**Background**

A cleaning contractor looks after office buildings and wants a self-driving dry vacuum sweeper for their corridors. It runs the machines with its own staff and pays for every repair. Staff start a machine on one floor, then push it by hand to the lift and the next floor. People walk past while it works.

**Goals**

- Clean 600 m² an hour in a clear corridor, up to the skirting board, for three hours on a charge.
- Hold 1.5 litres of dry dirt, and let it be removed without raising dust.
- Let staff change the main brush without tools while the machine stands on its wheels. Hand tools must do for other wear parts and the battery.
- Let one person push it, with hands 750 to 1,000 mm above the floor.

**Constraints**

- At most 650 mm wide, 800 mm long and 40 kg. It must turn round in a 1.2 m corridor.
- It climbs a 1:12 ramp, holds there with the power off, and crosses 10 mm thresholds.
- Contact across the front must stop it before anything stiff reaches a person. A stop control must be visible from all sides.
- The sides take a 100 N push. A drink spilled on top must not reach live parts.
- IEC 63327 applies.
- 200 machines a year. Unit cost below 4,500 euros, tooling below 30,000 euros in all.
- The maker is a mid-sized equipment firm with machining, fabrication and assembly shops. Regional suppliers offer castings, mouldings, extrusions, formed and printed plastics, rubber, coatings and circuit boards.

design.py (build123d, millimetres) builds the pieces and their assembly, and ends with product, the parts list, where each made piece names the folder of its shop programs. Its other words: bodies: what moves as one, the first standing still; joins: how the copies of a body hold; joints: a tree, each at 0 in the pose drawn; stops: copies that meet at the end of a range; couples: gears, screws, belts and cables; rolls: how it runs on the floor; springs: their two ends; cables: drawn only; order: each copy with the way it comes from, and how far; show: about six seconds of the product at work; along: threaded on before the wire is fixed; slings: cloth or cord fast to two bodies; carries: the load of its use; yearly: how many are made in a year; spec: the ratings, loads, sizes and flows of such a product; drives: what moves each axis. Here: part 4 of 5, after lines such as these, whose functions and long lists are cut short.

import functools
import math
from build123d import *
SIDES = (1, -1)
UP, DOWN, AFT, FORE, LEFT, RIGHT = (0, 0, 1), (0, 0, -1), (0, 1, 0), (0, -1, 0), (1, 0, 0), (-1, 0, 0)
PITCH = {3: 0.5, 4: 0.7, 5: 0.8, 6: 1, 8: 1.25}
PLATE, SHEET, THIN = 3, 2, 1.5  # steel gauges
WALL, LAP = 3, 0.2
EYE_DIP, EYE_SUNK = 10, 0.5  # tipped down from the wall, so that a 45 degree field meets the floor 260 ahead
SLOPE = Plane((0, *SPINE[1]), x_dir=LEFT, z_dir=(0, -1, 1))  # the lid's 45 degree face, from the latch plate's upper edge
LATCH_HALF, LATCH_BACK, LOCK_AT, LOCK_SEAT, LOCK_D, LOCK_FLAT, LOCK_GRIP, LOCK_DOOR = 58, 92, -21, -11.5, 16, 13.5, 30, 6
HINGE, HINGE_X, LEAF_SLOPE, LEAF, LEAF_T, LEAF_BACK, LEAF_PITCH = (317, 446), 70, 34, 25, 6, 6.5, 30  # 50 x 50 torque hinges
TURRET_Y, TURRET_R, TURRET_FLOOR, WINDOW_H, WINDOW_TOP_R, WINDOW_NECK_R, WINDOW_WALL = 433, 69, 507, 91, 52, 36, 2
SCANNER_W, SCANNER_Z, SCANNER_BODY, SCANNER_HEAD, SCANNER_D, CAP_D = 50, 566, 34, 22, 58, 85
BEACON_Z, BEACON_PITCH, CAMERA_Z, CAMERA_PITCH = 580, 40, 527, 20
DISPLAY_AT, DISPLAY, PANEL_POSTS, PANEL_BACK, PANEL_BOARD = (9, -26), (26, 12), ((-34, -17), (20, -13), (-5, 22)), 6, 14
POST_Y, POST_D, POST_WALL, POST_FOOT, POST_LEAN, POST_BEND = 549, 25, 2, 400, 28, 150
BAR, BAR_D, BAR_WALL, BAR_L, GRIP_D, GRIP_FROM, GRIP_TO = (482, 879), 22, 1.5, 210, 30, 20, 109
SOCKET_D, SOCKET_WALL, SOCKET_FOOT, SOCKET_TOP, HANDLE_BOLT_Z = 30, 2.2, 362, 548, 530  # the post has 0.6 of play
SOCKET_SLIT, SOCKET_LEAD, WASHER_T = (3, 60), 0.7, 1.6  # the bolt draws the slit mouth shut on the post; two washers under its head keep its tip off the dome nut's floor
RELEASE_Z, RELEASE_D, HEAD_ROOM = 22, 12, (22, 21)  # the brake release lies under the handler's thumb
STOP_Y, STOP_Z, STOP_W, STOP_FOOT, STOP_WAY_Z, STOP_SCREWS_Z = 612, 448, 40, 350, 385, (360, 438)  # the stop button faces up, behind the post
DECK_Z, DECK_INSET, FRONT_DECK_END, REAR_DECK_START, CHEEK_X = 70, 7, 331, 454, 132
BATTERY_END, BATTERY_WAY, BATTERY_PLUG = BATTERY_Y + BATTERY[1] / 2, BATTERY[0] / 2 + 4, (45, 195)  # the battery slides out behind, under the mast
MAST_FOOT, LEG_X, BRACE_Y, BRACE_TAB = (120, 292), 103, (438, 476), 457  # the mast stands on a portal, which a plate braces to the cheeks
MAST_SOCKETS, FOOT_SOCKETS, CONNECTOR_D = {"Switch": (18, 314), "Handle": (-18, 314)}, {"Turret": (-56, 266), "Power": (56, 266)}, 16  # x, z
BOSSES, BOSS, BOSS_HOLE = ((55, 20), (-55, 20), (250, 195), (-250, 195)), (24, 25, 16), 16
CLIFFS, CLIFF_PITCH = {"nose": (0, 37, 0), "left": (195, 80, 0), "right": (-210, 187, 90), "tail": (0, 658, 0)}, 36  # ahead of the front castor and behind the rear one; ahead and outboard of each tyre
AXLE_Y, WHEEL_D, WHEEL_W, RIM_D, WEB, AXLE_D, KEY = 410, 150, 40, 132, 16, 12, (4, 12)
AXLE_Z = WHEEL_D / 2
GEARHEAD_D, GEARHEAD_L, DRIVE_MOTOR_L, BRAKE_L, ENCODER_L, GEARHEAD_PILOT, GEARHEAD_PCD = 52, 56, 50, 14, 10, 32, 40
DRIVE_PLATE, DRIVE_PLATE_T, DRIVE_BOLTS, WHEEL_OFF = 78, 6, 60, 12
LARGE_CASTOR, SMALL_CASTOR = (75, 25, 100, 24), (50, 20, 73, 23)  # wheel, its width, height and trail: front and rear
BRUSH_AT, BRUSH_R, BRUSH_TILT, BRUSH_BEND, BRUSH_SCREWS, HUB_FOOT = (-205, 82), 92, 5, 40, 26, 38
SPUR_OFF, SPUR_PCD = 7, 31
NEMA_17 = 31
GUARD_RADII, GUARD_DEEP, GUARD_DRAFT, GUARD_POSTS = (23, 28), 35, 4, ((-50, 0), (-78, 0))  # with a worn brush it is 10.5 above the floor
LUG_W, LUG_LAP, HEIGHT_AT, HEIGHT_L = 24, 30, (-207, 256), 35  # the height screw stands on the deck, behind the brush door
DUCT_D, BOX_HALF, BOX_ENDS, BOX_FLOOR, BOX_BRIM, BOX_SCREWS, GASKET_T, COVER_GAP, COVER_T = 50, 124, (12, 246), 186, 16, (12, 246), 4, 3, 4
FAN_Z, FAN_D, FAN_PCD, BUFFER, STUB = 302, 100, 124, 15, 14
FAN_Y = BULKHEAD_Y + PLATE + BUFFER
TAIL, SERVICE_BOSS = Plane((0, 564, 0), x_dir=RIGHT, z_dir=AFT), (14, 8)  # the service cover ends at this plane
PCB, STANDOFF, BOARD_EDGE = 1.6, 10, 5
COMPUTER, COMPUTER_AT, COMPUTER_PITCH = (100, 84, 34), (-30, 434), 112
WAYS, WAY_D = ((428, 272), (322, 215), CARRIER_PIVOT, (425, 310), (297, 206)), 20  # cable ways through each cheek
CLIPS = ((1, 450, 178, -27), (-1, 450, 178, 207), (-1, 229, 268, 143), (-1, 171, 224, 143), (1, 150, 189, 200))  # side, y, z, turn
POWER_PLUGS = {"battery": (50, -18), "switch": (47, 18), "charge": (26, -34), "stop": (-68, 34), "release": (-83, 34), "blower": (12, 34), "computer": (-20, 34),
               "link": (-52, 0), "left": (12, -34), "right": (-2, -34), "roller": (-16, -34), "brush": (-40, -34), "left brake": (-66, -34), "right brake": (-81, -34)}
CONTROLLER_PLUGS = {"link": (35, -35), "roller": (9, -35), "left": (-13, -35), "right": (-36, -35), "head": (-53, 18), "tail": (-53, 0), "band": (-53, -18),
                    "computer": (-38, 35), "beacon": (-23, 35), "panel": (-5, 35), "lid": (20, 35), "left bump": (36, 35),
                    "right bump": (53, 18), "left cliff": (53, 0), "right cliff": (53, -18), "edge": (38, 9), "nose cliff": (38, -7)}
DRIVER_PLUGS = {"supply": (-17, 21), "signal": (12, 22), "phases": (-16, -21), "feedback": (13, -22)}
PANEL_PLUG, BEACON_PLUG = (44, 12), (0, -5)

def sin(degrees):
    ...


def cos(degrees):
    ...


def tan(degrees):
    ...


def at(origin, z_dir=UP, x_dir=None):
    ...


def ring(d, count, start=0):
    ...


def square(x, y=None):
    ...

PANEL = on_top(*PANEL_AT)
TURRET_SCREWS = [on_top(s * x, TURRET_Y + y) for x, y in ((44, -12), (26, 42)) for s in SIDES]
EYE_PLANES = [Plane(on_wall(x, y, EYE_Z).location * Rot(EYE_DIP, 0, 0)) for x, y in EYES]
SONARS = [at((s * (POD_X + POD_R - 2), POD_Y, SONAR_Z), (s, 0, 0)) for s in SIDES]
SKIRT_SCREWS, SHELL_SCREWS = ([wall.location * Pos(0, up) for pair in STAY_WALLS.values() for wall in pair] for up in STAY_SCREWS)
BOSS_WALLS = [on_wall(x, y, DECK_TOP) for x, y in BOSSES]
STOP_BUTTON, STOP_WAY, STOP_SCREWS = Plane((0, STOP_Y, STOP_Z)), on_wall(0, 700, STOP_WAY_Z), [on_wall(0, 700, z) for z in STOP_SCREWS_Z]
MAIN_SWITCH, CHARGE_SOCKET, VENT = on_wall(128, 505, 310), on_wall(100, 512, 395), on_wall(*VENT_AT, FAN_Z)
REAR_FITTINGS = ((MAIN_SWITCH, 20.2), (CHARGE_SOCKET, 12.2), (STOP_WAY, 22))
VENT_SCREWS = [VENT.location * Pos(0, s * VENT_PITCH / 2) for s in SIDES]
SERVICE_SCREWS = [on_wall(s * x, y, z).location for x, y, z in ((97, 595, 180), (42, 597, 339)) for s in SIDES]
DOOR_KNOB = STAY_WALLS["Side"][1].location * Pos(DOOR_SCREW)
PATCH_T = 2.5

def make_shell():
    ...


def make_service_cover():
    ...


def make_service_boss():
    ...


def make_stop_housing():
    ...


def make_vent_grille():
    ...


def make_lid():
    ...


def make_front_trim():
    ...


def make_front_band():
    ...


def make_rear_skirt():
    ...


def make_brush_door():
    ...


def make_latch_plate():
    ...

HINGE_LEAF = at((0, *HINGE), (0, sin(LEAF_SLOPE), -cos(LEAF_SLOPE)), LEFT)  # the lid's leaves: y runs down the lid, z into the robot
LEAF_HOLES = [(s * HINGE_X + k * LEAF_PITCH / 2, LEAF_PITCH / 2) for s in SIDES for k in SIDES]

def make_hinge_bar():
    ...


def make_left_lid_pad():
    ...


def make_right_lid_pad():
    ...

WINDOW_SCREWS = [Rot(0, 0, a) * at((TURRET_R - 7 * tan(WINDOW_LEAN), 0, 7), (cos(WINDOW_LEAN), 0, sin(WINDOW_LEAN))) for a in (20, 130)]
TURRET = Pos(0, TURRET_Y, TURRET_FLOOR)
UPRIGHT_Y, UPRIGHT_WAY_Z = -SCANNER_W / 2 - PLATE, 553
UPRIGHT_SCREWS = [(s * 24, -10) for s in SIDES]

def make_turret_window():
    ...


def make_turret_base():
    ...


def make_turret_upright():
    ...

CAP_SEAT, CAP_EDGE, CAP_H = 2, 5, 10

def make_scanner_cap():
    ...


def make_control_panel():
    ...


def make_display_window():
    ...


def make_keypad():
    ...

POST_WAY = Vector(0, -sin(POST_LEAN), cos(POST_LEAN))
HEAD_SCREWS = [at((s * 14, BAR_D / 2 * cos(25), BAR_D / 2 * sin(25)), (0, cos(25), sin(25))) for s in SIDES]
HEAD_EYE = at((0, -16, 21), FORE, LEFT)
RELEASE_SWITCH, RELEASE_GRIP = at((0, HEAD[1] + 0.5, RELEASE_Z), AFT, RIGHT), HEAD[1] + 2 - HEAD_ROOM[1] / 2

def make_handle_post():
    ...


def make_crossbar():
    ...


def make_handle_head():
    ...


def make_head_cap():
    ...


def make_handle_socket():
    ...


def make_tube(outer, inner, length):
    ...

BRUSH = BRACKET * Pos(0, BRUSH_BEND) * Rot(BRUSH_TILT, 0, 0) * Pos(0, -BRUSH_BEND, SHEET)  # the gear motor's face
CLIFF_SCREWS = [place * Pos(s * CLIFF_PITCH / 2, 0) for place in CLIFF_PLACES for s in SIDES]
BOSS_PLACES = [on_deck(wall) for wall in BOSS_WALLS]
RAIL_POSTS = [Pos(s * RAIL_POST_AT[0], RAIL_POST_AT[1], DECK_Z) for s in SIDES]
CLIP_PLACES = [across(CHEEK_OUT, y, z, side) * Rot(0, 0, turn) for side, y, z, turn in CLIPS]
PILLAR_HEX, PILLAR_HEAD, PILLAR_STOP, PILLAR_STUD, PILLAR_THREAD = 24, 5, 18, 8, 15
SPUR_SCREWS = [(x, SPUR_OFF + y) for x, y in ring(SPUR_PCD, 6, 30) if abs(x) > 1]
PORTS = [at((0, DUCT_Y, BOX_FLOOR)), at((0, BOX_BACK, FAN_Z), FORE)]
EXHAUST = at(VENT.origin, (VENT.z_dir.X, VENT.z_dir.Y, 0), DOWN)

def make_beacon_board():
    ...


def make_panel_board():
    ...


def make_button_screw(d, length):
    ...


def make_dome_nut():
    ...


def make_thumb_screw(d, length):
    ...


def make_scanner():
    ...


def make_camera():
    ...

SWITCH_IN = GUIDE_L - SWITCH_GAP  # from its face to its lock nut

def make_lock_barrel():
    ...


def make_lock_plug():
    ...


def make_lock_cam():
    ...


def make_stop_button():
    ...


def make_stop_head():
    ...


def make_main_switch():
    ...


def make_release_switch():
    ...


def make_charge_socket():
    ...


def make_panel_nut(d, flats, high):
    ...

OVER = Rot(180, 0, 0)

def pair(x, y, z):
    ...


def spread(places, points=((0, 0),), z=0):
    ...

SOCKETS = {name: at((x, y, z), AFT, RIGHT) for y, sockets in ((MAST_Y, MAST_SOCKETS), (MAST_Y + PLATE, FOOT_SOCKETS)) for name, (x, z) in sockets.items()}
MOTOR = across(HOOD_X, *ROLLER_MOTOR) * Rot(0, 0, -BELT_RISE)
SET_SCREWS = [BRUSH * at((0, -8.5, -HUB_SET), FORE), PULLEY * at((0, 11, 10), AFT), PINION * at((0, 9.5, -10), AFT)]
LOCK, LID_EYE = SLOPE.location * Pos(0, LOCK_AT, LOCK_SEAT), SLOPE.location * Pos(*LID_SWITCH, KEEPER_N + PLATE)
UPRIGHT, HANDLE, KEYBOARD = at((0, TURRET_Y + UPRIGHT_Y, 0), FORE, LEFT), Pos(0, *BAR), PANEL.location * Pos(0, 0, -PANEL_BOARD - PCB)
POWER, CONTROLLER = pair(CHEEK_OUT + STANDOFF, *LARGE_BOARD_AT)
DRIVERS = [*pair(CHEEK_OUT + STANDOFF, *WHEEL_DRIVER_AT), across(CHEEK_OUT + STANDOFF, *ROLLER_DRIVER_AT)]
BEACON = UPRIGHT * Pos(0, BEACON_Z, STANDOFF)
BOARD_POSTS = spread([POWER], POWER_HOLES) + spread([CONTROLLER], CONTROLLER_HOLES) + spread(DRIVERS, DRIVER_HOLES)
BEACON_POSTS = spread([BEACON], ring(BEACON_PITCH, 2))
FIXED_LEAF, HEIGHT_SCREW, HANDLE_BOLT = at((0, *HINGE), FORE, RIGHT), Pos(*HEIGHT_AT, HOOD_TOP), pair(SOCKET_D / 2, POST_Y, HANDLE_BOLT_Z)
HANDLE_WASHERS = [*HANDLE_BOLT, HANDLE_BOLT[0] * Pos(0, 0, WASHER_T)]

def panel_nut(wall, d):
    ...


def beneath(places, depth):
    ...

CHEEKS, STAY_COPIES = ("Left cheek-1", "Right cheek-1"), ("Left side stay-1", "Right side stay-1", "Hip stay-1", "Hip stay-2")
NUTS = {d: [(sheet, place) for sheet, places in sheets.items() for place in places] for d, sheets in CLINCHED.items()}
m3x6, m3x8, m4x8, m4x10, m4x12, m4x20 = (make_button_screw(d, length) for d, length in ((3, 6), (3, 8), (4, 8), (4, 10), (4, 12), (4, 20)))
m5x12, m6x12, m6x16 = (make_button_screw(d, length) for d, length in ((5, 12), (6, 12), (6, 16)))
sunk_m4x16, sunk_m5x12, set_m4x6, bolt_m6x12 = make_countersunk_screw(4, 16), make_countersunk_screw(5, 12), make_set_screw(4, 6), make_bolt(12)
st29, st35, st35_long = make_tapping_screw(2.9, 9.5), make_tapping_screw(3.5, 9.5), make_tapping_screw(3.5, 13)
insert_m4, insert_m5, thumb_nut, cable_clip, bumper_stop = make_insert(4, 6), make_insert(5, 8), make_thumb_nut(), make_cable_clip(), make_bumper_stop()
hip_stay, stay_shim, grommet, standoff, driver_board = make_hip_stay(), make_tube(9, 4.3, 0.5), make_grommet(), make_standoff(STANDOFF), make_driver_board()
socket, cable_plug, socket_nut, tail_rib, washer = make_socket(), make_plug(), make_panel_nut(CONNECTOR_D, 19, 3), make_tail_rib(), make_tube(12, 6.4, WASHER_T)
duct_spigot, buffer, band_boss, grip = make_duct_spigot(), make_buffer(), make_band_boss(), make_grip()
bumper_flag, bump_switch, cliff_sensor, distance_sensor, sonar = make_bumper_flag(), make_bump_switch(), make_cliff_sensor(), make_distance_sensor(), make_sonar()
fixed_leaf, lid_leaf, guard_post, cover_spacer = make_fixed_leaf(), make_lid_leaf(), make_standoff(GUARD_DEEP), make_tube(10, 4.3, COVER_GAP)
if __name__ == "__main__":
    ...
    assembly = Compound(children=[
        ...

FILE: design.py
        *[place * m6x16 for place in spread(RAIL_POSTS, z=PLATE)],  # Rail post screw

        Location() * make_shell(),  # Shell-1
        Location() * make_rear_skirt(),  # Rear skirt-1
        *[place * m4x10 for place in SHELL_SCREWS],  # Shell screw
        *[place * m4x10 for place in SKIRT_SCREWS],  # Skirt screw
        Location() * make_brush_door(),  # Brush door-1
        DOOR_KNOB * make_thumb_screw(4, 10),  # Door thumb screw-1
        Location() * make_stop_housing(),  # Stop housing-1
        *[wall.location * Pos(0, 0, -WALL - 0.1) * OVER * st35_long for wall in STOP_SCREWS],  # Stop housing screw
        STOP_BUTTON.location * make_stop_button(),  # Stop switch-1
        STOP_BUTTON.location * make_stop_head(),  # Stop button-1
        STOP_BUTTON.offset(-WALL).location * make_panel_nut(22, 26, 6),  # Stop switch nut-1
        MAIN_SWITCH.location * make_main_switch(),  # Main switch-1
        panel_nut(MAIN_SWITCH, 20) * make_panel_nut(20, 24, 3),  # Main switch nut-1
        CHARGE_SOCKET.location * make_charge_socket(),  # Charge socket-1
        panel_nut(CHARGE_SOCKET, 12) * make_panel_nut(12, 16, 3),  # Charge socket nut-1
        Location() * make_vent_grille(),  # Vent grille-1
        *[place * st35_long for place in spread(VENT_SCREWS, z=PATCH_T)],  # Grille screw
        *[place * make_service_boss() for place in beneath(SERVICE_SCREWS, WALL + 0.1)],  # Service boss
        TAIL.location * make_service_cover(),  # Service cover-1
        *[place * st35_long for place in spread(SERVICE_SCREWS, z=PATCH_T)],  # Service screw
        Location() * make_front_band(),  # Front band-1
        Location() * make_front_trim(),  # Front trim-1
        *[place * band_boss for place in BOSS_PLACES],  # Band boss
        *[place * Pos(-BOSS_HOLE, 0) * OVER * insert_m4 for place in BOSS_PLACES],  # Boss insert
        *[place * Pos(-BOSS_HOLE, 0, -PLATE) * OVER * m4x10 for place in BOSS_PLACES],  # Band screw
        *[wall.offset(WALL + LAP - EYE_SUNK).location * Rot(0, 0, 90) * distance_sensor for wall in EYE_PLANES],  # Distance sensor
        *[place * sonar for place in SONARS],  # Sonar

        Location() * make_lid(),  # Lid-1
        Location() * make_latch_plate(),  # Latch plate-1
        Location() * make_hinge_bar(),  # Hinge bar-1
        Location() * make_left_lid_pad(),  # Left lid pad-1
        Location() * make_right_lid_pad(),  # Right lid pad-1
        *[place * insert_m5 for place in spread([HINGE_LEAF], LEAF_HOLES, -LEAF_BACK)],  # Hinge insert
        *[HINGE_LEAF * Pos(s * HINGE_X, 0) * lid_leaf for s in SIDES],  # Lid leaf
        *[FIXED_LEAF * Pos(-s * HINGE_X, 0) * fixed_leaf for s in SIDES],  # Fixed leaf
        *[place * sunk_m5x12 for place in spread([HINGE_LEAF], LEAF_HOLES, LEAF_T - LEAF_BACK + 0.3)],  # Leaf screw
        *[place * sunk_m5x12 for place in spread([FIXED_LEAF], LEAF_HOLES, LEAF_T - LEAF_BACK + 0.3)],  # Hinge screw
        LOCK * make_lock_barrel(),  # Lock barrel-1
        LOCK * make_lock_plug(),  # Lock plug-1
        LOCK * Pos(0, 0, -LOCK_DOOR) * make_panel_nut(LOCK_D, 19, 2.5),  # Lock nut-1
        LOCK * Pos(0, 0, -LOCK_GRIP - 0.1) * make_lock_cam(),  # Lock cam-1
        LOCK * Pos(0, 0, -LOCK_GRIP - 2.1) * OVER * m4x8,  # Cam screw-1

        Location() * make_turret_base(),  # Turret base-1
        *[top.location * Pos(0, 0, -WALL) * OVER * st35_long for top in TURRET_SCREWS],  # Turret screw
        TURRET * make_turret_upright(),  # Turret upright-1
        *[place * st35_long for place in spread([TURRET], UPRIGHT_SCREWS, PLATE)],  # Upright screw
        UPRIGHT * Pos(0, UPRIGHT_WAY_Z, -PLATE) * grommet,  # Turret grommet-1
        Pos(0, TURRET_Y, SCANNER_Z) * make_scanner(),  # Laser scanner-1
        Pos(0, TURRET_Y, SCANNER_Z + SCANNER_BODY + SCANNER_HEAD - CAP_SEAT) * make_scanner_cap(),  # Scanner cap-1
        UPRIGHT * Pos(0, CAMERA_Z) * make_camera(),  # Camera-1
        *[UPRIGHT * Pos(s * CAMERA_PITCH / 2, CAMERA_Z, -PLATE) * OVER * m3x8 for s in SIDES],  # Camera screw
        BEACON * make_beacon_board(),  # Beacon board-1
        *[place * standoff for place in spread(BEACON_POSTS, z=-STANDOFF)],  # Beacon standoff
        *[place * m3x6 for place in spread(BEACON_POSTS, z=PCB)],  # Beacon screw
        TURRET * make_turret_window(),  # Turret window-1
        *[TURRET * place * st35 for place in WINDOW_SCREWS],  # Window screw
        Location() * make_control_panel(),  # Control panel-1
        PANEL.location * Pos(0, 0, -PANEL_BACK) * make_keypad(),  # Keypad-1
        PANEL.location * Pos(*DISPLAY_AT, 0.6 - COVER_T) * make_display_window(),  # Display window-1
        KEYBOARD * make_panel_board(),  # Panel board-1
        *[place * OVER * st29 for place in spread([KEYBOARD], PANEL_POSTS)],  # Panel screw

        Pos(0, POST_Y, SOCKET_FOOT) * make_handle_socket(),  # Handle socket-1
        *[place * washer for place in HANDLE_WASHERS],  # Handle washer
        HANDLE_BOLT[0] * Pos(0, 0, 2 * WASHER_T) * make_button_screw(6, 40),  # Handle bolt-1
        HANDLE_BOLT[1] * Pos(0, 0, WASHER_T) * make_dome_nut(),  # Handle nut-1
        Pos(0, POST_Y, POST_FOOT) * make_handle_post(),  # Handle post-1
        HANDLE * make_crossbar(),  # Crossbar-1
        HANDLE * at(POST_WAY * -12, POST_WAY) * make_tube(8.3, 5, 22),  # Cable bush-1
        *[place * grip for place in pair(GRIP_FROM, *BAR)],  # Grip
        HANDLE * make_handle_head(),  # Handle head-1
        HANDLE * make_head_cap(),  # Head cap-1
        HANDLE * HEAD_EYE * Pos(0, 0, 0.1) * distance_sensor,  # Head sensor-1
        HANDLE * RELEASE_SWITCH * make_release_switch(),  # Release switch-1
        HANDLE * RELEASE_SWITCH * Pos(0, 0, -RELEASE_GRIP) * make_panel_nut(RELEASE_D, 14, 2),  # Release switch nut-1
        *[HANDLE * place * st35 for place in spread(HEAD_SCREWS, z=3)],  # Head screw
    ])

# ---------------------------------------------------------------- bill of materials

STEEL, SHEET_STEEL, FREE_STAINLESS, STAINLESS, ALUMINIUM = "mild steel S235", "steel DC01", "stainless steel 303", "stainless steel 304", "aluminium 6061-T6"
WHITE, NAVY, BLACK, GREY, POWDER, ZINC = "#f2f2f4 paint", "#18223f paint", "#1b1c1e paint", "#3a3d42 plastic", "dark grey paint", "zinc steel"

MADE = {  # copies, material, finish
    "Front deck": (1, SHEET_STEEL, POWDER), "Rear deck": (1, SHEET_STEEL, POWDER), "Left cheek": (1, SHEET_STEEL, POWDER), "Right cheek": (1, SHEET_STEEL, POWDER),
    "Bulkhead": (1, SHEET_STEEL, POWDER), "Battery tray": (1, SHEET_STEEL, POWDER), "Mast": (1, SHEET_STEEL, POWDER), "Mast foot": (1, SHEET_STEEL, POWDER),
    "Shelf": (1, SHEET_STEEL, ZINC), "Lock keeper": (1, SHEET_STEEL, ZINC), "Hip stay": (2, SHEET_STEEL, ZINC),
    "Left side stay": (1, SHEET_STEEL, ZINC), "Right side stay": (1, SHEET_STEEL, ZINC), "Battery stop": (1, SHEET_STEEL, ZINC),
    "Hinge beam": (1, STEEL, POWDER), "Mast brace": (1, SHEET_STEEL, POWDER), "Carrier bracket": (1, SHEET_STEEL, POWDER),
    "Battery strap": (1, SHEET_STEEL, ZINC), "Brush bracket": (1, SHEET_STEEL, ZINC), "Flap strip": (2, SHEET_STEEL, ZINC), "Cable clip": (len(CLIPS), "PA12", "white plastic"),
    "Hood lug": (1, SHEET_STEEL, ZINC), "Hood tube": (1, STEEL, POWDER), "Castor bridge": (1, SHEET_STEEL, POWDER), "Tail rib": (2, SHEET_STEEL, POWDER),
    "Idler cover": (1, SHEET_STEEL, ZINC), "Idler shaft": (1, FREE_STAINLESS, "stainless steel"), "Brush door": (1, "PA12", "#3a3d42 paint"),
    "Power cover": (1, "ABS", GREY), "Controller cover": (1, "ABS", GREY), "Diode block": (1, ALUMINIUM, "aluminium"), "Stop housing": (1, "PA12", WHITE),
    "Driver gutter": (2, "PA12", "white plastic"),
    "Drive plate": (2, ALUMINIUM, "aluminium"), "Wheel hub": (2, ALUMINIUM, "aluminium"), "Tyre": (2, "rubber", "grey rubber"),
    "Castor carrier": (1, SHEET_STEEL, ZINC), "Guide pillar": (2, FREE_STAINLESS, "stainless steel"), "Castor spring": (2, "spring steel", "steel"),
    "Brush hub": (1, ALUMINIUM, "aluminium"), "Roller hood": (1, SHEET_STEEL, POWDER), "Idler plate": (1, SHEET_STEEL, POWDER), "Motor plate": (1, SHEET_STEEL, POWDER),
    "Float arm": (2, SHEET_STEEL, POWDER), "Hood spigot": (1, STEEL, POWDER), "Pivot shaft": (1, FREE_STAINLESS, "stainless steel"),
    "Bearing housing": (2, ALUMINIUM, "aluminium"), "Roller shaft": (1, FREE_STAINLESS, "stainless steel"), "Hood flap": (2, "rubber EPDM", "black rubber"),
    "Belt guard": (1, "ABS", GREY), "Dust box": (1, "ABS", GREY), "Duct spigot": (2, "ABS", GREY), "Box gasket": (1, "foam", "black foam"), "Box cover": (1, "acrylic", "clear"),
    "Fan sleeve": (1, "rubber EPDM", "black rubber"), "Silencer": (1, "foam", "grey foam"), "Side flap": (2, "rubber EPDM", "black rubber"), "Bag guard": (1, "PA12", "white plastic"),
    "Exhaust duct": (1, "PA12", "white plastic"), "Exhaust hose": (1, "rubber EPDM", "black rubber"), "Vent spigot": (1, "PA12", "white plastic"),
    "Vent grille": (1, "PA12", WHITE), "Service cover": (1, "ABS", WHITE), "Service boss": (4, "ABS", "white plastic"),
    "Power board": (1, "FR4", "green plastic"), "Controller board": (1, "FR4", "green plastic"), "Driver board": (3, "FR4", "green plastic"),
    "Beacon board": (1, "FR4", "black plastic"), "Panel board": (1, "FR4", "green plastic"), "Heat block": (3, ALUMINIUM, "aluminium"),
    "Bumper rail": (1, ALUMINIUM, "aluminium"), "Bumper end": (2, "PA12", NAVY), "Bumper rod": (2, FREE_STAINLESS, "stainless steel"),
    "Bumper spring": (2, "spring steel", "steel"), "Bumper guide": (2, "acetal (POM)", "black plastic"), "Bumper stop": (2, ALUMINIUM, "aluminium"),
    "Bumper flag": (2, SHEET_STEEL, ZINC), "Rail post": (2, "acetal (POM)", "black plastic"),
    "Shell": (1, "ABS", WHITE), "Rear skirt": (1, "ABS", GREY), "Front band": (1, "ABS", NAVY), "Front trim": (1, "ABS", "#cfd1d1 paint"), "Band boss": (4, "ABS", GREY),
    "Lid": (1, "ABS", WHITE), "Latch plate": (1, "PA12", "#2c2e30 paint"), "Hinge bar": (1, "PA12", "white plastic"),
    "Left lid pad": (1, "PA12", "white plastic"), "Right lid pad": (1, "PA12", "white plastic"),
    "Turret base": (1, "PA12", BLACK), "Turret upright": (1, SHEET_STEEL, BLACK), "Scanner cap": (1, "PA12", BLACK), "Turret window": (1, "PC", "#141416 plastic"),  # the window is smoked, not opaque
    "Control panel": (1, "PA12", BLACK), "Keypad": (1, "silicone", "#7d8084 rubber"), "Display window": (1, "acrylic", "#8a2018 plastic"),  # the window is a clear red
    "Handle socket": (1, STEEL, POWDER), "Handle post": (1, STAINLESS, "polished stainless steel"),
    "Crossbar": (1, STAINLESS, "polished stainless steel"), "Handle head": (1, "PA12", WHITE), "Head cap": (1, "PA12", BLACK),
}

FASTENERS = {  # screws that bear on ABS or on a board get no thread lock, which would craze it
    "ISO7380 M3x6": {"Board screw": len(BOARD_POSTS), "Cliff screw": len(CLIFF_SCREWS), "Lid sensor screw": 2, "Beacon screw": 2, "Guard screw": 2},
    "ISO7380 M3x6 with thread lock": {"Brush motor screw": 4, "Gutter screw": 2},
    "ISO7380 M3x8 with thread lock": {"Roller motor screw": 4, "Flap screw": 8, "Housing screw": 6, "Camera screw": 2, "Clip screw": len(CLIPS), "Lug screw": 2},
    "ISO7380 M3x8 with nylon patch": {"Board cover screw": 4},
    "ISO7380 M4x8 with thread lock": {"Bracket screw": 2, "Strap screw": 2, "Computer screw": 2, "Cam screw": 1},
    "ISO7380 M4x10": {"Shell screw": 4, "Skirt screw": 4, "Band screw": 4, "Box screw": 4, "Knob screw": 2},
    "ISO7380 M4x10 with thread lock": {"Keeper screw": 4, "Stay screw": 8, "Strut screw": 2, "Rod screw": 2},
    "ISO7380 M4x12 with thread lock": {"Guide screw": 8},
    "ISO7380 M4x16 with thread lock": {"Idler stud": 2},
    "ISO7380 M4x20 with thread lock": {"Brush screw": 2},
    "ISO7380 M4x20 with nylon patch": {"Cover stud": 2},
    "ISO7380 M5x12 with thread lock": {"Gearhead screw": 8, "Hub screw": 2},
    "ISO7380 M6x12 with thread lock": {"Bumper stop screw": 2, "Mast foot screw": 4, "Shelf screw": 4, "Mast screw": 2},
    "ISO7380 M6x16 with thread lock": {"Castor screw": 8, "Drive screw": 8, "Rail post screw": 2},
    "ISO7380 M6x40 with nylon patch": {"Handle bolt": 1},
    "ISO4017 M6x12 with thread lock": {"Pivot bolt": 2},
    "ISO10642 M4x16 with thread lock": {"Rail screw": 2},
    "ISO10642 M5x12 with thread lock": {"Leaf screw": 4, "Hinge screw": 4},
    "ISO4026 M4x6 with thread lock": {"Set screw": 3},
    **{f"CLINCH M{d}": {f"M{d} clinch nut": len(nuts)} for d, nuts in NUTS.items()},
    "DIN466 M6": {"Height nut": 1},
    "DIN1587 M6": {"Handle nut": 1},
    "ISO7089 M6": {"Handle washer": 3},
    "ISO10511 M4": {"Fan nut": 3},
    "ISO7040 M6": {"Castor nut": 8},
    "ISO7040 M8": {"Pillar nut": 2, "Carrier nut": 2},
    "TAPPING 2.9x9.5": {"Panel screw": 3},
    "TAPPING 3.5x9.5": {"Window screw": 2, "Head screw": 2},
    "TAPPING 3.5x13": {"Turret screw": 4, "Upright screw": 2, "Exhaust screw": 2, "Grille screw": 2, "Service screw": 4, "Stop housing screw": 2},
    "INSERT M4x6": {"Boss insert": 4},
    "INSERT M5x8": {"Hinge insert": 4},
}


def xyz(place):
    return [round(value, 3) for value in (place.position if isinstance(place, Location) else place)]


def normal(place):
    return xyz(Plane(place).z_dir if isinstance(place, Location) else place.z_dir)


def threads(d, z0, z1, points=((0, 0),), male=False, pitch=None, place=Location()):
    return [{"male": male, "d": d, "pitch": pitch or PITCH[d], "from": xyz(place * Pos(x, y, z0)), "to": xyz(place * Pos(x, y, z1))} for x, y in points]


WHEEL_DRIVE = "brushless gear motor 24 V 60 W, 52 mm planetary gearbox 30:1, spring-applied brake 0.14 N m, Hall sensors and 256 pulse encoder"
LARGE_CASTOR_NAME, SMALL_CASTOR_NAME = (f"swivel castor, top plate 60 x 60, {d} x {wide} rubber wheel, {high} high, {kg} kg" for (d, wide, high, trail), kg in ((LARGE_CASTOR, 60), (SMALL_CASTOR, 40)))
SEALED_BEARING = "sealed double-row angular ball bearing 3901-2RS, 12 x 24 x 10"
POLES = {"Switch": "5 poles, 60 V 3 A", "Handle": "7 poles, 60 V 3 A", "Turret": "19 poles, 60 V 3 A", "Power": "4 poles, 60 V 20 A"}
BRUSH_DRIVE, ROLLER_DRIVE = "spur gear motor 37 mm, 24 V 8 W, 100 rpm", "brushless motor 42 mm, 24 V 60 W, 3000 rpm, Hall sensors"
FAN, TORQUE_HINGE = "brushless vacuum fan motor 24 V 100 W, 18000 rpm, with its own driver", "die-cast torque hinge 50 x 50, 2 N m"
CAM_LOCK, STOP = "cam lock 16 x 30, quarter turn", "emergency stop 22 mm, 30 mm head, twist release, 2 NC, 24 V 3 A"
PILLAR = ("male-female hexagon standoff M3 x 10 + 6", "brass", "brass", 2, threads(3, 0, -6, male=True) + threads(3, STANDOFF, 3))
BUSH = ("flanged plain bush 10 x 12 x 7, flange 18, plastic", "PA6", "grey plastic", 0.56)
THUMB_NUT = ("knurled thumb nut DIN 466 M4", "steel", ZINC, 7, threads(4, 0, 9.5))
THUMB_SCREW = ("knurled thumb screw DIN 653 M4 x 10 with nylon patch", "steel", "blackened steel", 6, threads(4, 0, -10, male=True))
GROMMET = ("rubber grommet 20 x 15 for 3 mm sheet", "rubber", "black rubber", 2)
EYE = ("time-of-flight distance sensor, 8 x 8 zones over 45 degrees, 5 V 60 mA", "ABS", "black plastic", 3)
REFLEX = ("infrared reflex sensor 5 V 20 mA", "ABS", "black plastic", 4)

BOUGHT = {  # copies, name, material, finish, grams, threads
    "Wheel motor": (2, WHEEL_DRIVE, "steel", "black paint", 520),
    "Gearhead": (2, WHEEL_DRIVE, "steel", "steel", 680, threads(5, 0, -10, ring(GEARHEAD_PCD, 4))),
    "Wheel shaft": (2, WHEEL_DRIVE, "steel", "steel", 60, threads(5, WHEEL_OFF + WEB - 0.5, WHEEL_OFF + WEB - 13.5)),
    "Key": (2, "parallel key DIN 6885 4 x 4 x 12", "steel", "steel", 1.4),
    "Hub washer": (2, "penny washer M5, 20 x 1.2", "steel", ZINC, 2.8),
    "Front castor plate": (1, LARGE_CASTOR_NAME, "steel", ZINC, 75), "Front castor fork": (1, LARGE_CASTOR_NAME, "steel", ZINC, 110),
    "Front castor wheel": (1, LARGE_CASTOR_NAME, "rubber", "grey rubber", 100),
    "Castor plate": (1, SMALL_CASTOR_NAME, "steel", ZINC, 75), "Castor fork": (1, SMALL_CASTOR_NAME, "steel", ZINC, 75), "Castor wheel": (1, SMALL_CASTOR_NAME, "rubber", "grey rubber", 45),
    "Carrier screw": (2, "shoulder screw ISO 7379 10 x 10, M8", "steel", "blackened steel", 20, threads(8, -10, -23, male=True)),
    "Bearing inner ring": (2, SEALED_BEARING, "steel", "steel", 7), "Bearing outer ring": (2, SEALED_BEARING, "steel", "steel", 11),
    "Circlip": (2, "internal circlip DIN 472 24 x 1.2", "spring steel", "blackened steel", 1.4),
    "Pivot bush": (2, *BUSH), "Carrier bush": (2, *BUSH),
    "Brush motor": (1, BRUSH_DRIVE, "steel", ZINC, 158, threads(3, 0, 5, SPUR_SCREWS)), "Brush shaft": (1, BRUSH_DRIVE, "steel", "steel", 7),
    "Side brush": (1, "side brush 184 mm, nylon bristles", "nylon bristles", "black plastic", 55),
    "Roller brush": (1, "roller brush 80 x 340, two rows of nylon tufts on a 40 mm core, a 14 mm hexagon socket in each end", "nylon bristles", "black plastic", 300),
    "Height screw": (1, f"knurled thumb screw DIN 653 M6 x {HEIGHT_L}", "steel", ZINC, 25, threads(6, 0, -HEIGHT_L, male=True)),
    "Door thumb screw": (1, *THUMB_SCREW), "Battery stop screw": (2, *THUMB_SCREW),
    "Roller motor": (1, ROLLER_DRIVE, "steel", "black paint", 560, threads(3, 0, -6, square(NEMA_17))), "Roller rotor": (1, ROLLER_DRIVE, "steel", "steel", 27),
    "Motor pulley": (1, "timing pulley HTD 3M, 16 teeth, bore 8", "aluminium", "aluminium", 9, threads(4, 9, 4, place=at((0, 0, -10), AFT))),
    "Roller pulley": (1, "timing pulley HTD 3M, 40 teeth, bore 12", "aluminium", "aluminium", 37, threads(4, 13, 6, place=at((0, 0, 10), AFT))),
    "Belt": (1, "timing belt HTD 300-3M-9", "rubber", "black rubber", 7),
    "Bellows": (1, "coated fabric bellows 50 mm with elastic cuffs", "fabric", "black fabric", 15),
    "Dust bag": (1, "paper dust bag with a 50 mm rubber collar and an inner fill tube", "paper", "#d9c9a3 plastic", 40),
    "Filter": (1, "pleated motor filter 104 x 24 with a 50 mm rubber collar", "paper", "white plastic", 50),
    "Blower": (1, FAN, "aluminium", "black plastic", 480), "Impeller": (1, FAN, "aluminium", "aluminium", 55),
    "Fan mount": (3, "rubber buffer mount 15 x 15 M4, two studs 10 mm", "rubber", "black rubber", 7, threads(4, 0, -10, male=True) + threads(4, BUFFER, BUFFER + 10, male=True)),
    "Thumb nut": (2, *THUMB_NUT), "Idler thumb nut": (2, *THUMB_NUT),
    "Cover knob": (2, "mushroom knob 25 mm with an M4 bush", "PA6", "black plastic", 7, threads(4, 0, 8)),
    "Thermal pad": (3, "silicone thermal pad 25 x 25 x 2.5, 6 W/mK, self-adhesive", "silicone", "grey rubber", 4),
    "Diode thermal pad": (1, "silicone thermal pad 12 x 25 x 2.5, 6 W/mK, self-adhesive", "silicone", "grey rubber", 2),
    **{f"{name} connector": (1, f"keyed circular connector M16, panel socket, {poles}", "brass", "steel", 14,
                             threads(CONNECTOR_D, 0, -10, male=True, pitch=0.75) + threads(CONNECTOR_D, 2, 9, male=True, pitch=0.75)) for name, poles in POLES.items()},
    **{f"{name} plug": (1, f"keyed circular connector M16, cable plug, {poles}", "brass", "steel", 30, threads(CONNECTOR_D, 2, 9.5, pitch=0.75)) for name, poles in POLES.items()},
    "Connector nut": (len(POLES), "panel nut M16 x 0.75", "brass", "steel", 2.8, threads(CONNECTOR_D, 0, -3, pitch=0.75)),
    "Grommet": (2 * len(WAYS), *GROMMET), "Deck grommet": (2, *GROMMET), "Turret grommet": (1, *GROMMET), "Battery grommet": (1, *GROMMET),
    "Cable bush": (1, "rubber cable bush 22 long, for an 8 mm hole", "rubber", "black rubber", 0.9),
    "Edge bush": (1, "rubber cable bush 10 long, for a 5 mm hole", "rubber", "black rubber", 0.2),
    "Battery pad": (1, "self-adhesive foam strip 150 x 25 x 3", "foam", "black foam", 2),
    "Stay shim": (8, "self-adhesive nylon washer 4.3 x 9 x 0.5", "PA6", "white plastic", 0.1),
    "Cover spacer": (2, "aluminium spacer 10 x 4.3 x 3", "aluminium", "aluminium", 0.5),
    "Guard post": (2, "male-female hexagon standoff M3 x 35 + 6", "brass", "brass", 7.5, threads(3, 0, -6, male=True) + threads(3, GUARD_DEEP, GUARD_DEEP - 7)),
    "Battery": (1, "LiFePO4 battery 25.6 V 30 Ah with protection board, thermistor and 20 A blade fuse", "ABS", "#23262b plastic", 6800),
    "Computer": (1, "fanless navigation computer 12 V 12 W", "aluminium", "black paint", 380),
    "Standoff": (len(BOARD_POSTS), *PILLAR), "Beacon standoff": (2, *PILLAR),
    "Cliff sensor": (len(CLIFFS), *REFLEX), "Lid sensor": (1, *REFLEX), "Distance sensor": (5, *EYE), "Head sensor": (1, *EYE[:2], "light grey plastic", 3),
    "Sonar": (2, "ultrasonic sensor 14 mm, 5 V 10 mA", "aluminium", "aluminium", 5),
    "Bump switch": (2, "inductive proximity switch M8 x 1 with lock nut, 2 mm range, 12 V 10 mA", "brass", "steel", 10, threads(8, 0, SWITCH_IN, male=True, pitch=1)),
    "Laser scanner": (1, "laser scanner 12 V 3.6 W, 270 degrees, 10 m", "PC", "black plastic", 130,
                      threads(3, 0, 6, ring(BEACON_PITCH, 2), place=at((0, -SCANNER_W / 2, BEACON_Z - SCANNER_Z), AFT, LEFT))),
    "Camera": (1, "USB camera 5 V 1 W", "aluminium", "black plastic", 25, threads(3, 0, 6, ring(CAMERA_PITCH, 2))),
    "Stop switch": (1, STOP, "PA6", "yellow plastic", 25, threads(22, 0, -13, male=True, pitch=1.5)), "Stop button": (1, STOP, "PA6", "red plastic", 10),
    "Main switch": (1, "round rocker switch 20 mm, 28 V 20 A", "PA6", "black plastic", 8, threads(20, 0, -12, male=True, pitch=1)),
    "Charge socket": (1, "DC panel socket 5.5 x 2.5, 30 V 10 A", "brass", "steel", 9, threads(12, 0, -10, male=True, pitch=1)),
    "Stop switch nut": (1, "fixing nut M22 x 1.5", "PA6", "black plastic", 2, threads(22, 0, -6, pitch=1.5)),
    "Release switch": (1, "momentary push button switch 12 mm, 1 NO, 36 V 2 A", "aluminium", "black paint", 5, threads(RELEASE_D, 0, -17, male=True, pitch=0.75)),
    "Main switch nut": (1, "panel nut M20 x 1", "PA6", "black plastic", 1, threads(20, 0, -3, pitch=1)),
    "Release switch nut": (1, "panel nut M12 x 0.75", "brass", "steel", 1, threads(RELEASE_D, 0, -2, pitch=0.75)),
    "Charge socket nut": (1, "panel nut M12 x 1", "brass", "steel", 3, threads(12, 0, -3, pitch=1)),
    "Lid leaf": (2, TORQUE_HINGE, "zinc", "black paint", 60), "Fixed leaf": (2, TORQUE_HINGE, "zinc", "black paint", 60),
    "Lock barrel": (1, CAM_LOCK, "zinc", "chrome", 12, threads(LOCK_D, 0, -LOCK_GRIP, male=True, pitch=1)),
    "Lock plug": (1, CAM_LOCK, "zinc", "chrome", 11, threads(4, -LOCK_GRIP - 2, -9)),
    "Lock nut": (1, "panel nut M16 x 1", "steel", ZINC, 2.2, threads(LOCK_D, 0, -2.5, pitch=1)),
    "Lock cam": (1, "straight cam 30 mm for a 6 mm square", "steel", ZINC, 6),
    "Bumper strip": (1, "safety edge: EPDM D-profile 24 x 13 with a contact strip inside and an 8k2 end resistor", "rubber EPDM", "#232425 rubber", 160),
    "Grip": (2, "foam grip 30 x 89 for 22 mm tube", "foam", "#232425 rubber", 12),
}

COPIES = {name: row[0] for name, row in (MADE | BOUGHT).items()} | {name: count for uses in FASTENERS.values() for name, count in uses.items()}
PIECES = {name: {"folder": name.lower().replace(" ", "_"), "material": material, "finish": finish} for name, (_, material, finish) in MADE.items()}
PIECES |= {name: dict(zip(("bought", "material", "finish", "grams", "threads"), row[1:])) for name, row in BOUGHT.items()}
PIECES |= {name: {"bought": size} for size, uses in FASTENERS.items() for name in uses}
PIECES["Guide pillar"]["threads"] = threads(PILLAR_STUD, -2, -PILLAR_THREAD, male=True)
PIECES["Circlip"]["flexible"] = True
PIECES["Handle nut"]["finish"] = "blackened steel"


def each(*names):
    return [f"{name}-{n + 1}" for name in names for n in range(COPIES[name])]


def half(which, *names):
    """The first (1) or second (2) half of the copies: left or right, front or rear."""
    return [copy for name in names for copy in each(name)[(which - 1) * COPIES[name] // 2:which * COPIES[name] // 2]]


def joined(how, name, *others):
    """Copies pair off if there are as many of both, and are all joined to each other if not."""
    return [[a, b, how] for other in others for i, a in enumerate(each(name)) for j, b in enumerate(each(other)) if i == j or COPIES[name] != COPIES[other]]


def hinge(name, on, place, axis, **more):
    return {"name": name, "type": "hinge", "on": on, "moves": name, "at": xyz(place), "axis": list(axis), **more}


def slide(name, place, axis, travel, **more):
    return hinge(name, "frame", place, axis, type="slide", range=travel, **more)


def put(what, way=None, travel=20):
    copies = each(what) if isinstance(what, str) else what
    return {"put": copies, "from": list(way), "travel": travel} if way else {"put": copies}


def one_by_one(name, places, sign=1, travel=20):
    return [put([copy], [sign * v for v in normal(place)], travel) for copy, place in zip(each(name), places)]


def group(name, steps, *moves):
    return [{"group": name, "steps": steps}, {"put": [f"@{name}"], "path": [list(move) for move in moves]}]


OFF_SLOPE, INTO_SLOPE = normal(SLOPE), normal(SLOPE.reverse())
BRUSH_UP, BRUSH_DOWN, PANEL_UP, PANEL_DOWN = normal(BRUSH), normal(BRUSH * OVER), normal(PANEL), normal(PANEL.reverse())


def clinch(sheet):
    return [put([f"M{d} clinch nut-{n}"], normal(place), 6) for d, nuts in NUTS.items() for n, (host, place) in enumerate(nuts, 1) if host == sheet]


def with_nuts(sheet, way, travel):
    """The sheet comes with its nuts pressed in."""
    return group(f"{sheet} with nuts", [put([sheet]), *clinch(sheet)], Vector(way) * travel)


def drive_steps(n, out):
    module = [put(half(n, "Gearhead", "Wheel motor", "Wheel shaft")), put(half(n, "Drive plate"), out, 40), put(half(n, "Gearhead screw"), out),
              put(half(n, "Key"), (0, out[0], 0))]
    return [*group(f"drive module {n}", module, Vector(out) * 150),
            put(half(n, "Drive screw"), out),
            *group(f"wheel {n}", [put(half(n, "Wheel hub")), put(half(n, "Tyre"), out, 50)], Vector(out) * 120),  # the tyre is vulcanised on, not pushed on
            put(half(n, "Hub washer"), out, 30), put(half(n, "Hub screw"), out, 40)]


def bearing_steps(n, shaft, out):
    """A stub shaft with its bearing goes into the housing, and the housing onto its plate."""
    inward = xyz(-Vector(out))
    stub = group(f"stub {n}", [put(shaft), put(half(n, "Bearing inner ring", "Bearing outer ring"), out, 45)], Vector(inward) * 45)
    return [*group(f"bearing {n}", [put(half(n, "Bearing housing")), *stub, put(half(n, "Circlip"), inward, 35)], Vector(out) * 45), put(half(n, "Housing screw"), out)]


def both_sides(name, travel=20):
    return [put(half(1, name), LEFT, travel), put(half(2, name), RIGHT, travel)]


def connector_steps(n, names):
    return [put(each(*(f"{name} connector" for name in names)), AFT), put(half(n, "Connector nut"), FORE, 45)]


def board_steps(name):
    return [put([copy for copy, post in zip(each(name), BOARD_POSTS) if post.position.X * s > 0], (s, 0, 0)) for s in SIDES]


ORDER = [
    put("Front deck"), *clinch("Front deck-1"), put("Castor bridge", UP),
    *group("cheeks", [
        put("Left cheek"), *clinch("Left cheek-1"), *with_nuts("Battery tray-1", RIGHT, 140), *with_nuts("Bulkhead-1", RIGHT, 140), put("Mast brace", RIGHT, 140),
        *with_nuts("Right cheek-1", RIGHT, 140), put("Hinge beam", FORE, 60),
    ], (0, 0, 100)),
    *group("tail", [put("Rear deck"), put("Tail rib", DOWN), put("Carrier bracket", UP)], (0, 0, -100)),
    put("Mast foot", UP, 220),  # so far the welded frame, which is now coated
    put("Battery grommet", AFT), *connector_steps(2, FOOT_SOCKETS),
    put(each("Grommet")[::2], LEFT), put(each("Grommet")[1::2], RIGHT), put("Deck grommet", UP), *one_by_one("Cable clip", CLIP_PLACES), *one_by_one("Clip screw", CLIP_PLACES),
    put(each("Front castor plate", "Front castor fork", "Front castor wheel"), DOWN, 60), put(half(1, "Castor screw"), DOWN), put(half(1, "Castor nut"), UP),
    *group("carrier", [put("Castor carrier"), put(half(1, "Carrier bush"), RIGHT), put(half(2, "Carrier bush"), LEFT)], (0, 0, 3), (0, 200, 0)),
    *both_sides("Carrier screw", 30), *({"put": [copy], "path": [[-15 * s, 0, 0], [0, -75, 0], [0, 0, -100]]} for copy, s in zip(each("Carrier nut"), SIDES)),
    put(each("Castor plate", "Castor fork", "Castor wheel"), DOWN, 40), put(half(2, "Castor screw"), DOWN), put(half(2, "Castor nut"), UP),
    put("Castor spring", UP), put("Guide pillar", UP, 65), put("Pillar nut", DOWN),
    put("Bumper guide", DOWN), put("Guide screw", UP), put("Bumper stop", DOWN), put("Bumper stop screw", UP), put("Cliff sensor", DOWN), put("Cliff screw", DOWN),
    put("Bump switch", FORE, 40), put("Bumper rod", FORE, 70), put("Bumper flag", DOWN, 50), put("Rod screw", AFT),

    *group("roller deck", [
        put("Roller hood"), *clinch("Roller hood-1"), put("Idler plate", RIGHT), put("Motor plate", LEFT), put("Hood tube", LEFT, 360),
        put("Float arm", AFT), put("Hood spigot", UP), {"put": each("Idler stud"), "path": [[20, 0, 0], [0, 0, -60]]},
        put("Hood flap", DOWN, 40), put("Flap strip", DOWN, 40), put(half(1, "Flap screw"), FORE), put(half(2, "Flap screw"), AFT),
        put(half(1, "Side flap"), DOWN, 40),
        *bearing_steps(1, "Roller shaft", LEFT), *both_sides("Pivot bush"), put("Pivot shaft", LEFT, 280),
        {"put": each("Roller motor", "Roller rotor"), "path": [[-30, 0, 0], [0, -40, 60]]}, put("Roller motor screw", LEFT),
        put("Motor pulley", LEFT, 30), put(["Set screw-3"], normal(SET_SCREWS[2])), {"put": each("Belt"), "in_place": "wound"},  # the endless belt is laid on slack, then tensioned by the motor
        put("Roller pulley", LEFT, 30), put(["Set screw-2"], UP), put("Guard post", LEFT), put("Belt guard", LEFT, 45), put("Guard screw", LEFT), put("Bellows", UP),
    ], (0, 0, -200)),
    *both_sides("Pivot bolt"), put("Rail post", DOWN), put("Rail post screw", UP), *drive_steps(1, LEFT), *drive_steps(2, RIGHT),
    *with_nuts("Hood lug-1", UP, 40), put("Lug screw", UP), *group("height screw", [put("Height screw"), put("Height nut", DOWN, 30)], (0, 0, 25)),
    *group("brush drive", [
        put("Brush bracket"), put(each("Brush motor", "Brush shaft"), BRUSH_UP, 30), put("Brush motor screw", BRUSH_DOWN),
        put("Brush hub", BRUSH_DOWN), put(["Set screw-1"], normal(SET_SCREWS[0])),
    ], (0, 0, 15), (0, 4, 0), (0, 0, 40)),
    put("Bracket screw", UP), *(step for copy in STAY_COPIES for step in with_nuts(copy, UP, 12)), put("Stay screw", DOWN), *both_sides("Strut screw"),
    *group("strap", [put("Battery strap"), put("Battery pad", DOWN)], (0, 0, 260)), put("Strap screw", UP),
    *group("dust box", [put("Dust box"), *one_by_one("Duct spigot", PORTS, travel=25)], (0, 0, 30), Vector(OFF_SLOPE) * 220),
    put("Box screw", OFF_SLOPE), put("Cover stud", INTO_SLOPE), put("Filter", FORE, 25), put("Bag guard", FORE, 15),
    {"put": each("Dust bag"), "path": [[0, 0, 20], [0, -24, 3], xyz(Vector(OFF_SLOPE) * 200)]},
    put(each("Box gasket", "Cover spacer"), OFF_SLOPE),
    *group("box cover", [put("Box cover"), put("Knob screw", INTO_SLOPE), put("Cover knob", OFF_SLOPE)], Vector(OFF_SLOPE) * 30), put("Thumb nut", OFF_SLOPE),
    put("Fan sleeve", AFT, 50), put("Fan mount", AFT), put(each("Blower", "Impeller"), AFT, 40), {"put": each("Fan nut"), "path": [[0, 100, 0], [0, 0, 200]]}, put("Silencer", AFT, 70),
    {"put": each("Exhaust duct"), "path": [[0, 18, 0], [0, 0, 200]]},
    *group("mast", [put("Mast"), *clinch("Mast-1"), put("Handle socket", AFT), *connector_steps(1, MAST_SOCKETS)], (0, 0, 200)), put("Mast foot screw", AFT),
    *with_nuts("Shelf-1", UP, 130), put(each("Shelf screw")[::2], LEFT), put(each("Shelf screw")[1::2], RIGHT), put("Mast screw", AFT),
    put("Exhaust screw", UP), put("Exhaust hose", normal(EXHAUST)), put("Vent spigot", normal(EXHAUST)),
    put("Computer", UP), put("Computer screw", UP),
    *one_by_one("Heat block", DRIVERS), *one_by_one("Thermal pad", DRIVERS), put("Diode block", LEFT), put("Diode thermal pad", LEFT),
    *board_steps("Standoff"), put("Power board", LEFT), put("Controller board", RIGHT), *one_by_one("Driver board", DRIVERS), *board_steps("Board screw"),
    *both_sides("Driver gutter"), *both_sides("Gutter screw"),
    put("Power cover", LEFT, 70), put("Controller cover", RIGHT, 70), *both_sides("Board cover screw"),
    put("Lock keeper", OFF_SLOPE), put("Keeper screw", OFF_SLOPE), put("Lid sensor", OFF_SLOPE), put("Lid sensor screw", OFF_SLOPE),
    *group("lid", [
        put("Lid"), put("Latch plate", DOWN, 70), put(each("Left lid pad", "Right lid pad"), DOWN, 70),
        *group("hinge bar", [put("Hinge bar"), put("Hinge insert", normal(HINGE_LEAF))], Vector(normal(HINGE_LEAF)) * 30),
        *(put(half(n, "Lid leaf", "Fixed leaf"), normal(HINGE_LEAF)) for n in (1, 2)), put("Leaf screw", normal(HINGE_LEAF), 12.5),
        put(each("Lock barrel", "Lock plug"), OFF_SLOPE, 25), put("Lock nut", INTO_SLOPE),
    ], Vector(OFF_SLOPE) * 100),
    *({"put": [copy], "path": [[0, -12.5, 0], [x, 0, 0], [0, 150, 0]]} for copy, (x, down) in zip(each("Hinge screw"), LEAF_HOLES)),  # they are driven with the lid open
    *({"put": each(name), "path": [[0, 10, -10], [0, -120, -120]]} for name in ("Lock cam", "Cam screw")),
    *one_by_one("Stay shim", SKIRT_SCREWS + SHELL_SCREWS), put("Rear skirt", UP, 540), *one_by_one("Skirt screw", SKIRT_SCREWS),
    *group("shell", [
        put("Shell"), *one_by_one("Service boss", SERVICE_SCREWS, -1), put("Turret base", UP), *one_by_one("Turret screw", TURRET_SCREWS, -1),
        *group("sensor mast", [put("Turret upright"), put("Turret grommet", FORE), put("Camera", FORE), put("Camera screw", AFT)], (0, 0, 30)),
        put("Upright screw", UP), put("Laser scanner", AFT), put("Beacon standoff", FORE), put("Beacon board", FORE), put("Beacon screw", FORE),
        put("Turret window", UP, 130), *one_by_one("Window screw", WINDOW_SCREWS), put("Scanner cap", UP),
        put("Control panel", UP, 30), put("Display window", PANEL_UP), put("Keypad", PANEL_DOWN), put("Panel board", PANEL_DOWN), put("Panel screw", PANEL_DOWN),
        put("Main switch", normal(MAIN_SWITCH), 30), put("Charge socket", normal(CHARGE_SOCKET), 25),
        *group("stop", [put("Stop housing"), put(each("Stop switch", "Stop button"), UP, 50), {"put": each("Stop switch nut"), "path": [[0, 0, -46], [0, -40, 0]]}], (0, 30, 0)),
        *one_by_one("Stop housing screw", STOP_SCREWS, -1),
        *(put(f"{name} nut", normal(wall.reverse()), 45) for name, (wall, _) in zip(("Main switch", "Charge socket"), REAR_FITTINGS)),
    ], (0, 0, 420)),
    *one_by_one("Shell screw", SHELL_SCREWS), put("Vent grille", normal(VENT)), put("Grille screw", normal(VENT)),
    *group("band", [
        put("Front band"), put("Front trim", DOWN, 210), *one_by_one("Distance sensor", EYE_PLANES, -1), *one_by_one("Sonar", SONARS),
        *one_by_one("Band boss", BOSS_WALLS, -1), put("Boss insert", DOWN),
    ], (0, -25, 30), (0, -260, 0)),
    put("Band screw", DOWN),
    put("Bumper spring", FORE, 35), put("Bumper rail", FORE, 240), put(each("Rail screw", "Edge bush"), FORE), put("Bumper strip", FORE, 220), put("Bumper end", AFT),
    put("Side brush", BRUSH_DOWN, 30), put("Brush screw", BRUSH_DOWN, 30),
    put("Roller brush", RIGHT, 450),
    *group("idler", [put("Idler cover"), *bearing_steps(2, "Idler shaft", RIGHT), put(half(2, "Side flap"), RIGHT)], (-22, 0, 0), (0, 23, 0), (-110, 0, 0)),
    {"put": each("Idler thumb nut"), "path": [[-20, 0, 0], [0, 24, 0], [-80, 0, 0]]}, put("Brush door", RIGHT, 40), put("Door thumb screw", normal(DOOR_KNOB)),
    *group("handle", [
        put("Handle post"), put("Crossbar", POST_WAY), put("Cable bush", POST_WAY, 30), *both_sides("Grip", 100),
        *group("head", [
            put("Handle head"), {"put": each("Head sensor"), "path": [[0, 6, 0], [0, 0, 35]]},
            put("Release switch", AFT), {"put": each("Release switch nut"), "path": [[0, -6, 0], [0, 0, 35]]}, put("Head cap", UP),
        ], (0, 15, 30)),
        put("Head screw", normal(HEAD_SCREWS[0])),
    ], (0, 0, 160)),
    *one_by_one("Handle washer", HANDLE_WASHERS), put("Handle bolt", LEFT, 45), put("Handle nut", RIGHT),
    put("Battery", AFT, 380), put("Battery stop", AFT, 140), {"put": each("Battery stop screw"), "path": [[0, 0, 12], [0, 130, 0]]},
    put(each(*(f"{name} plug" for name in POLES)), AFT), put("Service cover", AFT, 120), *one_by_one("Service screw", SERVICE_SCREWS),
]


def cable(d, start, *moves, colour="black", on="frame"):
    """A cable through corner points, which are rounded; None keeps a coordinate. Its far end is on the body named."""
    corners = [Vector(xyz(start))]
    for move in moves:
        corners.append(Vector([old if new is None else new for old, new in zip(corners[-1], move.position if isinstance(move, Location) else move)]))
    ways = [(b - a).normalized() for a, b in zip(corners, corners[1:])]
    through = [(corners[0], ways[0])]
    for corner, u, v in zip(corners[1:], ways, ways[1:]):
        reach = max(3.2 * d * tan(u.get_angle(v) / 2), 2 * d)
        through += [(corner - u * reach, u), (corner + v * reach, v)]
    through = [["frame", xyz(point), xyz(way)] for point, way in through[:None if on == "frame" else -2]]
    return {"d": d, "finish": f"{colour} rubber", "through": [*through, [on, xyz(corners[-1]), xyz(ways[-1])]]}


def plug(board, spot, out=30):
    """From a socket, square to its board."""
    return [board * Pos(*spot, PCB + 3), board * Pos(*spot, out)]


def power(name, out=30):
    return plug(POWER, POWER_PLUGS[name], out)


def controller(name, out=24):
    return plug(CONTROLLER, CONTROLLER_PLUGS[name], out)


def driver(n, name, out=30):
    return plug(DRIVERS[n], DRIVER_PLUGS[name], out)


def way(n, clock, x=None):
    """A place in one of the cheeks' grommets."""
    return x, WAYS[n][0] + 4 * sin(30 * clock), WAYS[n][1] + 4 * cos(30 * clock)


def behind(wall, depth, lead):
    place = wall if isinstance(wall, Location) else wall.location
    return [place * Pos(0, 0, -depth - lead), place * Pos(0, 0, -depth)]


_ = None
BAND_SENSORS = [behind(SONARS[1], 14, 22), *(behind(wall, 8, 16) for wall in EYE_PLANES), behind(SONARS[0], 14, 22)]


def front_lane(name, k):
    """From the controller down the right cheek, and in under its arch, above the castor bridge."""
    return [*controller(name, 16 + 3.3 * k), (_, 245, 280), (_, 140, 200), (_, _, 122 + 3.5 * k)]


def down_to_motor(side, out, clock, x, r):
    """Down the outside of a cheek, and in under the battery tray."""
    return [(_, 435, 186), (side * (128 + out), 485, 160), way(2, clock), (side * 105, _, _), (side * x, 460, 90), (_, AXLE_Y + r * cos(17), AXLE_Z + r * sin(17))]


def cliff(name):
    return [(*CLIFFS[name][:2], _), (_, _, DECK_Z)]


def into_socket(name, x=0, y=0, lead=30):
    return behind(SOCKETS[name] * Pos(x, y), 14, lead)


def from_plug(name, x=0, y=0, lead=16):
    return [SOCKETS[name] * Pos(x, y, z) for z in (42, 42 + lead)]


# Rails:  battery   25.6 V (20 to 29.2), 7.4 A at work; a 20 A fuse on its rear face, a 30 A one on the board and the main switch lie in its plus.
#                   Its own protection board reads its thermistor
#         charge    5 A through a 10 A fuse and a diode, so that the socket's pin is dead; a charger's voltage holds the relay open, and the controller reads it.
#                   The diode's 2.2 W go through vias, a pad and a block into the left cheek
#         motors    the battery rail behind the 30 A relay; it is charged through 47 ohms before the relay closes, and a diode leads what the motors generate to the battery
#         auxiliary the battery rail behind the main switch and a 3 A fuse: both converters, and the stop rail
#         stop      behind a 0.75 A resettable fuse; one contact of the stop button feeds the relay's coil, the other the brakes and the release switch
#         12 V      3 A step-down converter on the power board: computer, and through it scanner and camera; bump switches
#         5 V       1 A step-down converter on the power board: controller, Hall sensors, encoders, small sensors, panel, beacon
# Motors: each wheel and the roller, 2.7 A and 5.4 A peak, by a driver board's phase and feedback cables
#         fan, 4 A, and side brush, 0.35 A and 1.5 A peak, by transistors on the power board; the brush has a shunt and a 0.5 A resettable fuse
#         a 24 V suppressor lets their current die quickly. The release switch in the handle's head frees them for pushing only while it is held,
#         and only with the main switch on and the stop button out; it also drops the relay, and the controller then waits for the start key
# Stop:   the button drops relay and brakes; the controller sees it, turns the drivers off, and starts again only at the start key
# Inputs: band sensors (one chain), cliff sensors, bump switches, safety edge, lid sensor and head sensor each have a socket on the controller
# Speed:  the drives give 0.78 m/s. The controller cleans at up to 0.5 only where the band sensors see bare floor, and slows to 0.15 within 165 of travel
# Plugs:  all leads of shell and handle part at four keyed connectors behind the service cover, where the battery's plug and fuse lie too
#         on the controller, sockets that are alike have the same pin-out; the computer's serial lead alone has five poles
CABLES = [
    cable(6.5, *power("battery"), way(0, 4), (LEG_X, _, _), (_, _, BATTERY_PLUG[1]), (_, BATTERY_END + 13, _), (BATTERY_PLUG[0] + 13, _, _), colour="red"),
    cable(6, *power("switch", 24), way(3, 4), (88, _, _), *into_socket("Power", -2), colour="red"),
    cable(4.5, *power("charge", 36), way(0, 10), (62, _, _), *into_socket("Power", 3), colour="red"),
    cable(6, *from_plug("Power", -2, lead=20), (32, _, 304), (66, 535, 326), *behind(MAIN_SWITCH, 22, 44), colour="red"),
    cable(4.5, *from_plug("Power", 3), (22, _, 298), (34, 565, 335), (48, 535, 372), (48, 485, 384), *behind(CHARGE_SOCKET, 18, 16), colour="red"),
    *(cable(d, *power(name, out), way(3, clock), (x, _, _), (_, y, _), *into_socket(socket, y=-2, lead=520 - y), colour="yellow")
      for name, d, out, clock, x, y, socket in (("stop", 4, 19, 8, 72, 484, "Switch"), ("release", 3, 23, 0, 66, 479, "Handle"))),
    cable(4, *from_plug("Switch"), (12, _, 342), (0, 575, STOP_WAY_Z), (_, STOP_Y, _), behind(STOP_BUTTON, 47, 0)[1], colour="yellow"),
    cable(3, *power("left brake", 36), *down_to_motor(1, 34, 4, 22, 22), colour="yellow"),
    cable(3, *power("right brake", 24), way(4, 6), (-186, _, _), *down_to_motor(-1, 34, 5, 22, 22), colour="yellow"),
    cable(4.5, *power("blower"), (156, 416, 328), (_, _, 376), (30, FAN_Y + 7, _), (_, _, FAN_Z + 40), colour="red"),
    cable(4, *power("computer", 36), (_, 360, 324), (150, 422, 324), (_, _, 382), (60, 364, _), (5, _, _), (_, COMPUTER_AT[1] - COMPUTER[1] / 2, _)),
    cable(4.5, *power("left"), *driver(0, "supply")[::-1], colour="red"),
    cable(4.5, *power("roller"), *driver(2, "supply")[::-1], colour="red"),
    cable(4.5, *power("right"), way(1, 2), (-175, _, _), *driver(1, "supply")[::-1], colour="red"),
    cable(3.5, *power("brush", 24), way(1, 9.2), (-160, _, _), (BRUSH_AT[0], BRUSH_AT[1], 165), BRUSH * Pos(0, SPUR_OFF, 55)),
    cable(5.5, *power("link", 36), way(4, 0), (-169, _, _), *controller("link")[::-1], colour="grey"),
    cable(4.5, *controller("left"), way(1, 4.4), (169, _, _), *driver(0, "signal", 24)[::-1], colour="grey"),
    cable(4.5, *controller("roller", 30), way(1, 6.8), (175, _, _), *driver(2, "signal")[::-1], colour="grey"),
    cable(4, *controller("right", 36), *driver(1, "signal", 36)[::-1], colour="grey"),
    *(cable(4, *driver(n, name, out), *down_to_motor(s, out, *end)) for n, s in enumerate(SIDES) for name, out, *end in (("phases", 24, 8, 38, 25.5), ("feedback", 29, 11, 10, 20))),
    *(cable(4, *driver(2, name, out), (_, 170, 194), (_, 112, 179), MOTOR * Pos(-52, y, -8), MOTOR * Pos(-21, y, -8), on="roller deck") for name, out, y in (("phases", 22, 5), ("feedback", 27, -5))),
    cable(3.5, *controller("computer"), (-152, 418, 328), (_, _, 380), (-100, 368, _), (-60, _, _), (_, COMPUTER_AT[1] - COMPUTER[1] / 2, _), colour="grey"),
    *(cable(d, *controller(name, out), way(0, clock), (-105, _, _), (-75, 460, z), *into_socket("Turret", 2, y, 18), colour="grey")
      for name, d, out, clock, z, y in (("panel", 4, 24, 0, 260, 2), ("beacon", 3, 27.5, 4, 256, -2))),
    cable(3, *controller("head", 18), way(0, 8), (-105, _, _), (-60, 460, 254), (-18, 500, 256), *into_socket("Handle", y=2, lead=18), colour="grey"),
    *(cable(d, (COMPUTER_AT[0] + COMPUTER[0] / 2, y, 376), (x, _, _), (_, 500, _), (_, 490, 258), (-30, _, _), *into_socket("Turret", -2, v, 22))
      for d, y, x, v in ((3, 415, 64, -2), (4.5, 452, 58, 2))),
    cable(4, *from_plug("Turret", 2, 2), (-40, _, 302), (-62, 540, 335), (_, 480, 425), KEYBOARD * Pos(*PANEL_PLUG, -35), KEYBOARD * Pos(*PANEL_PLUG, -3), colour="grey"),
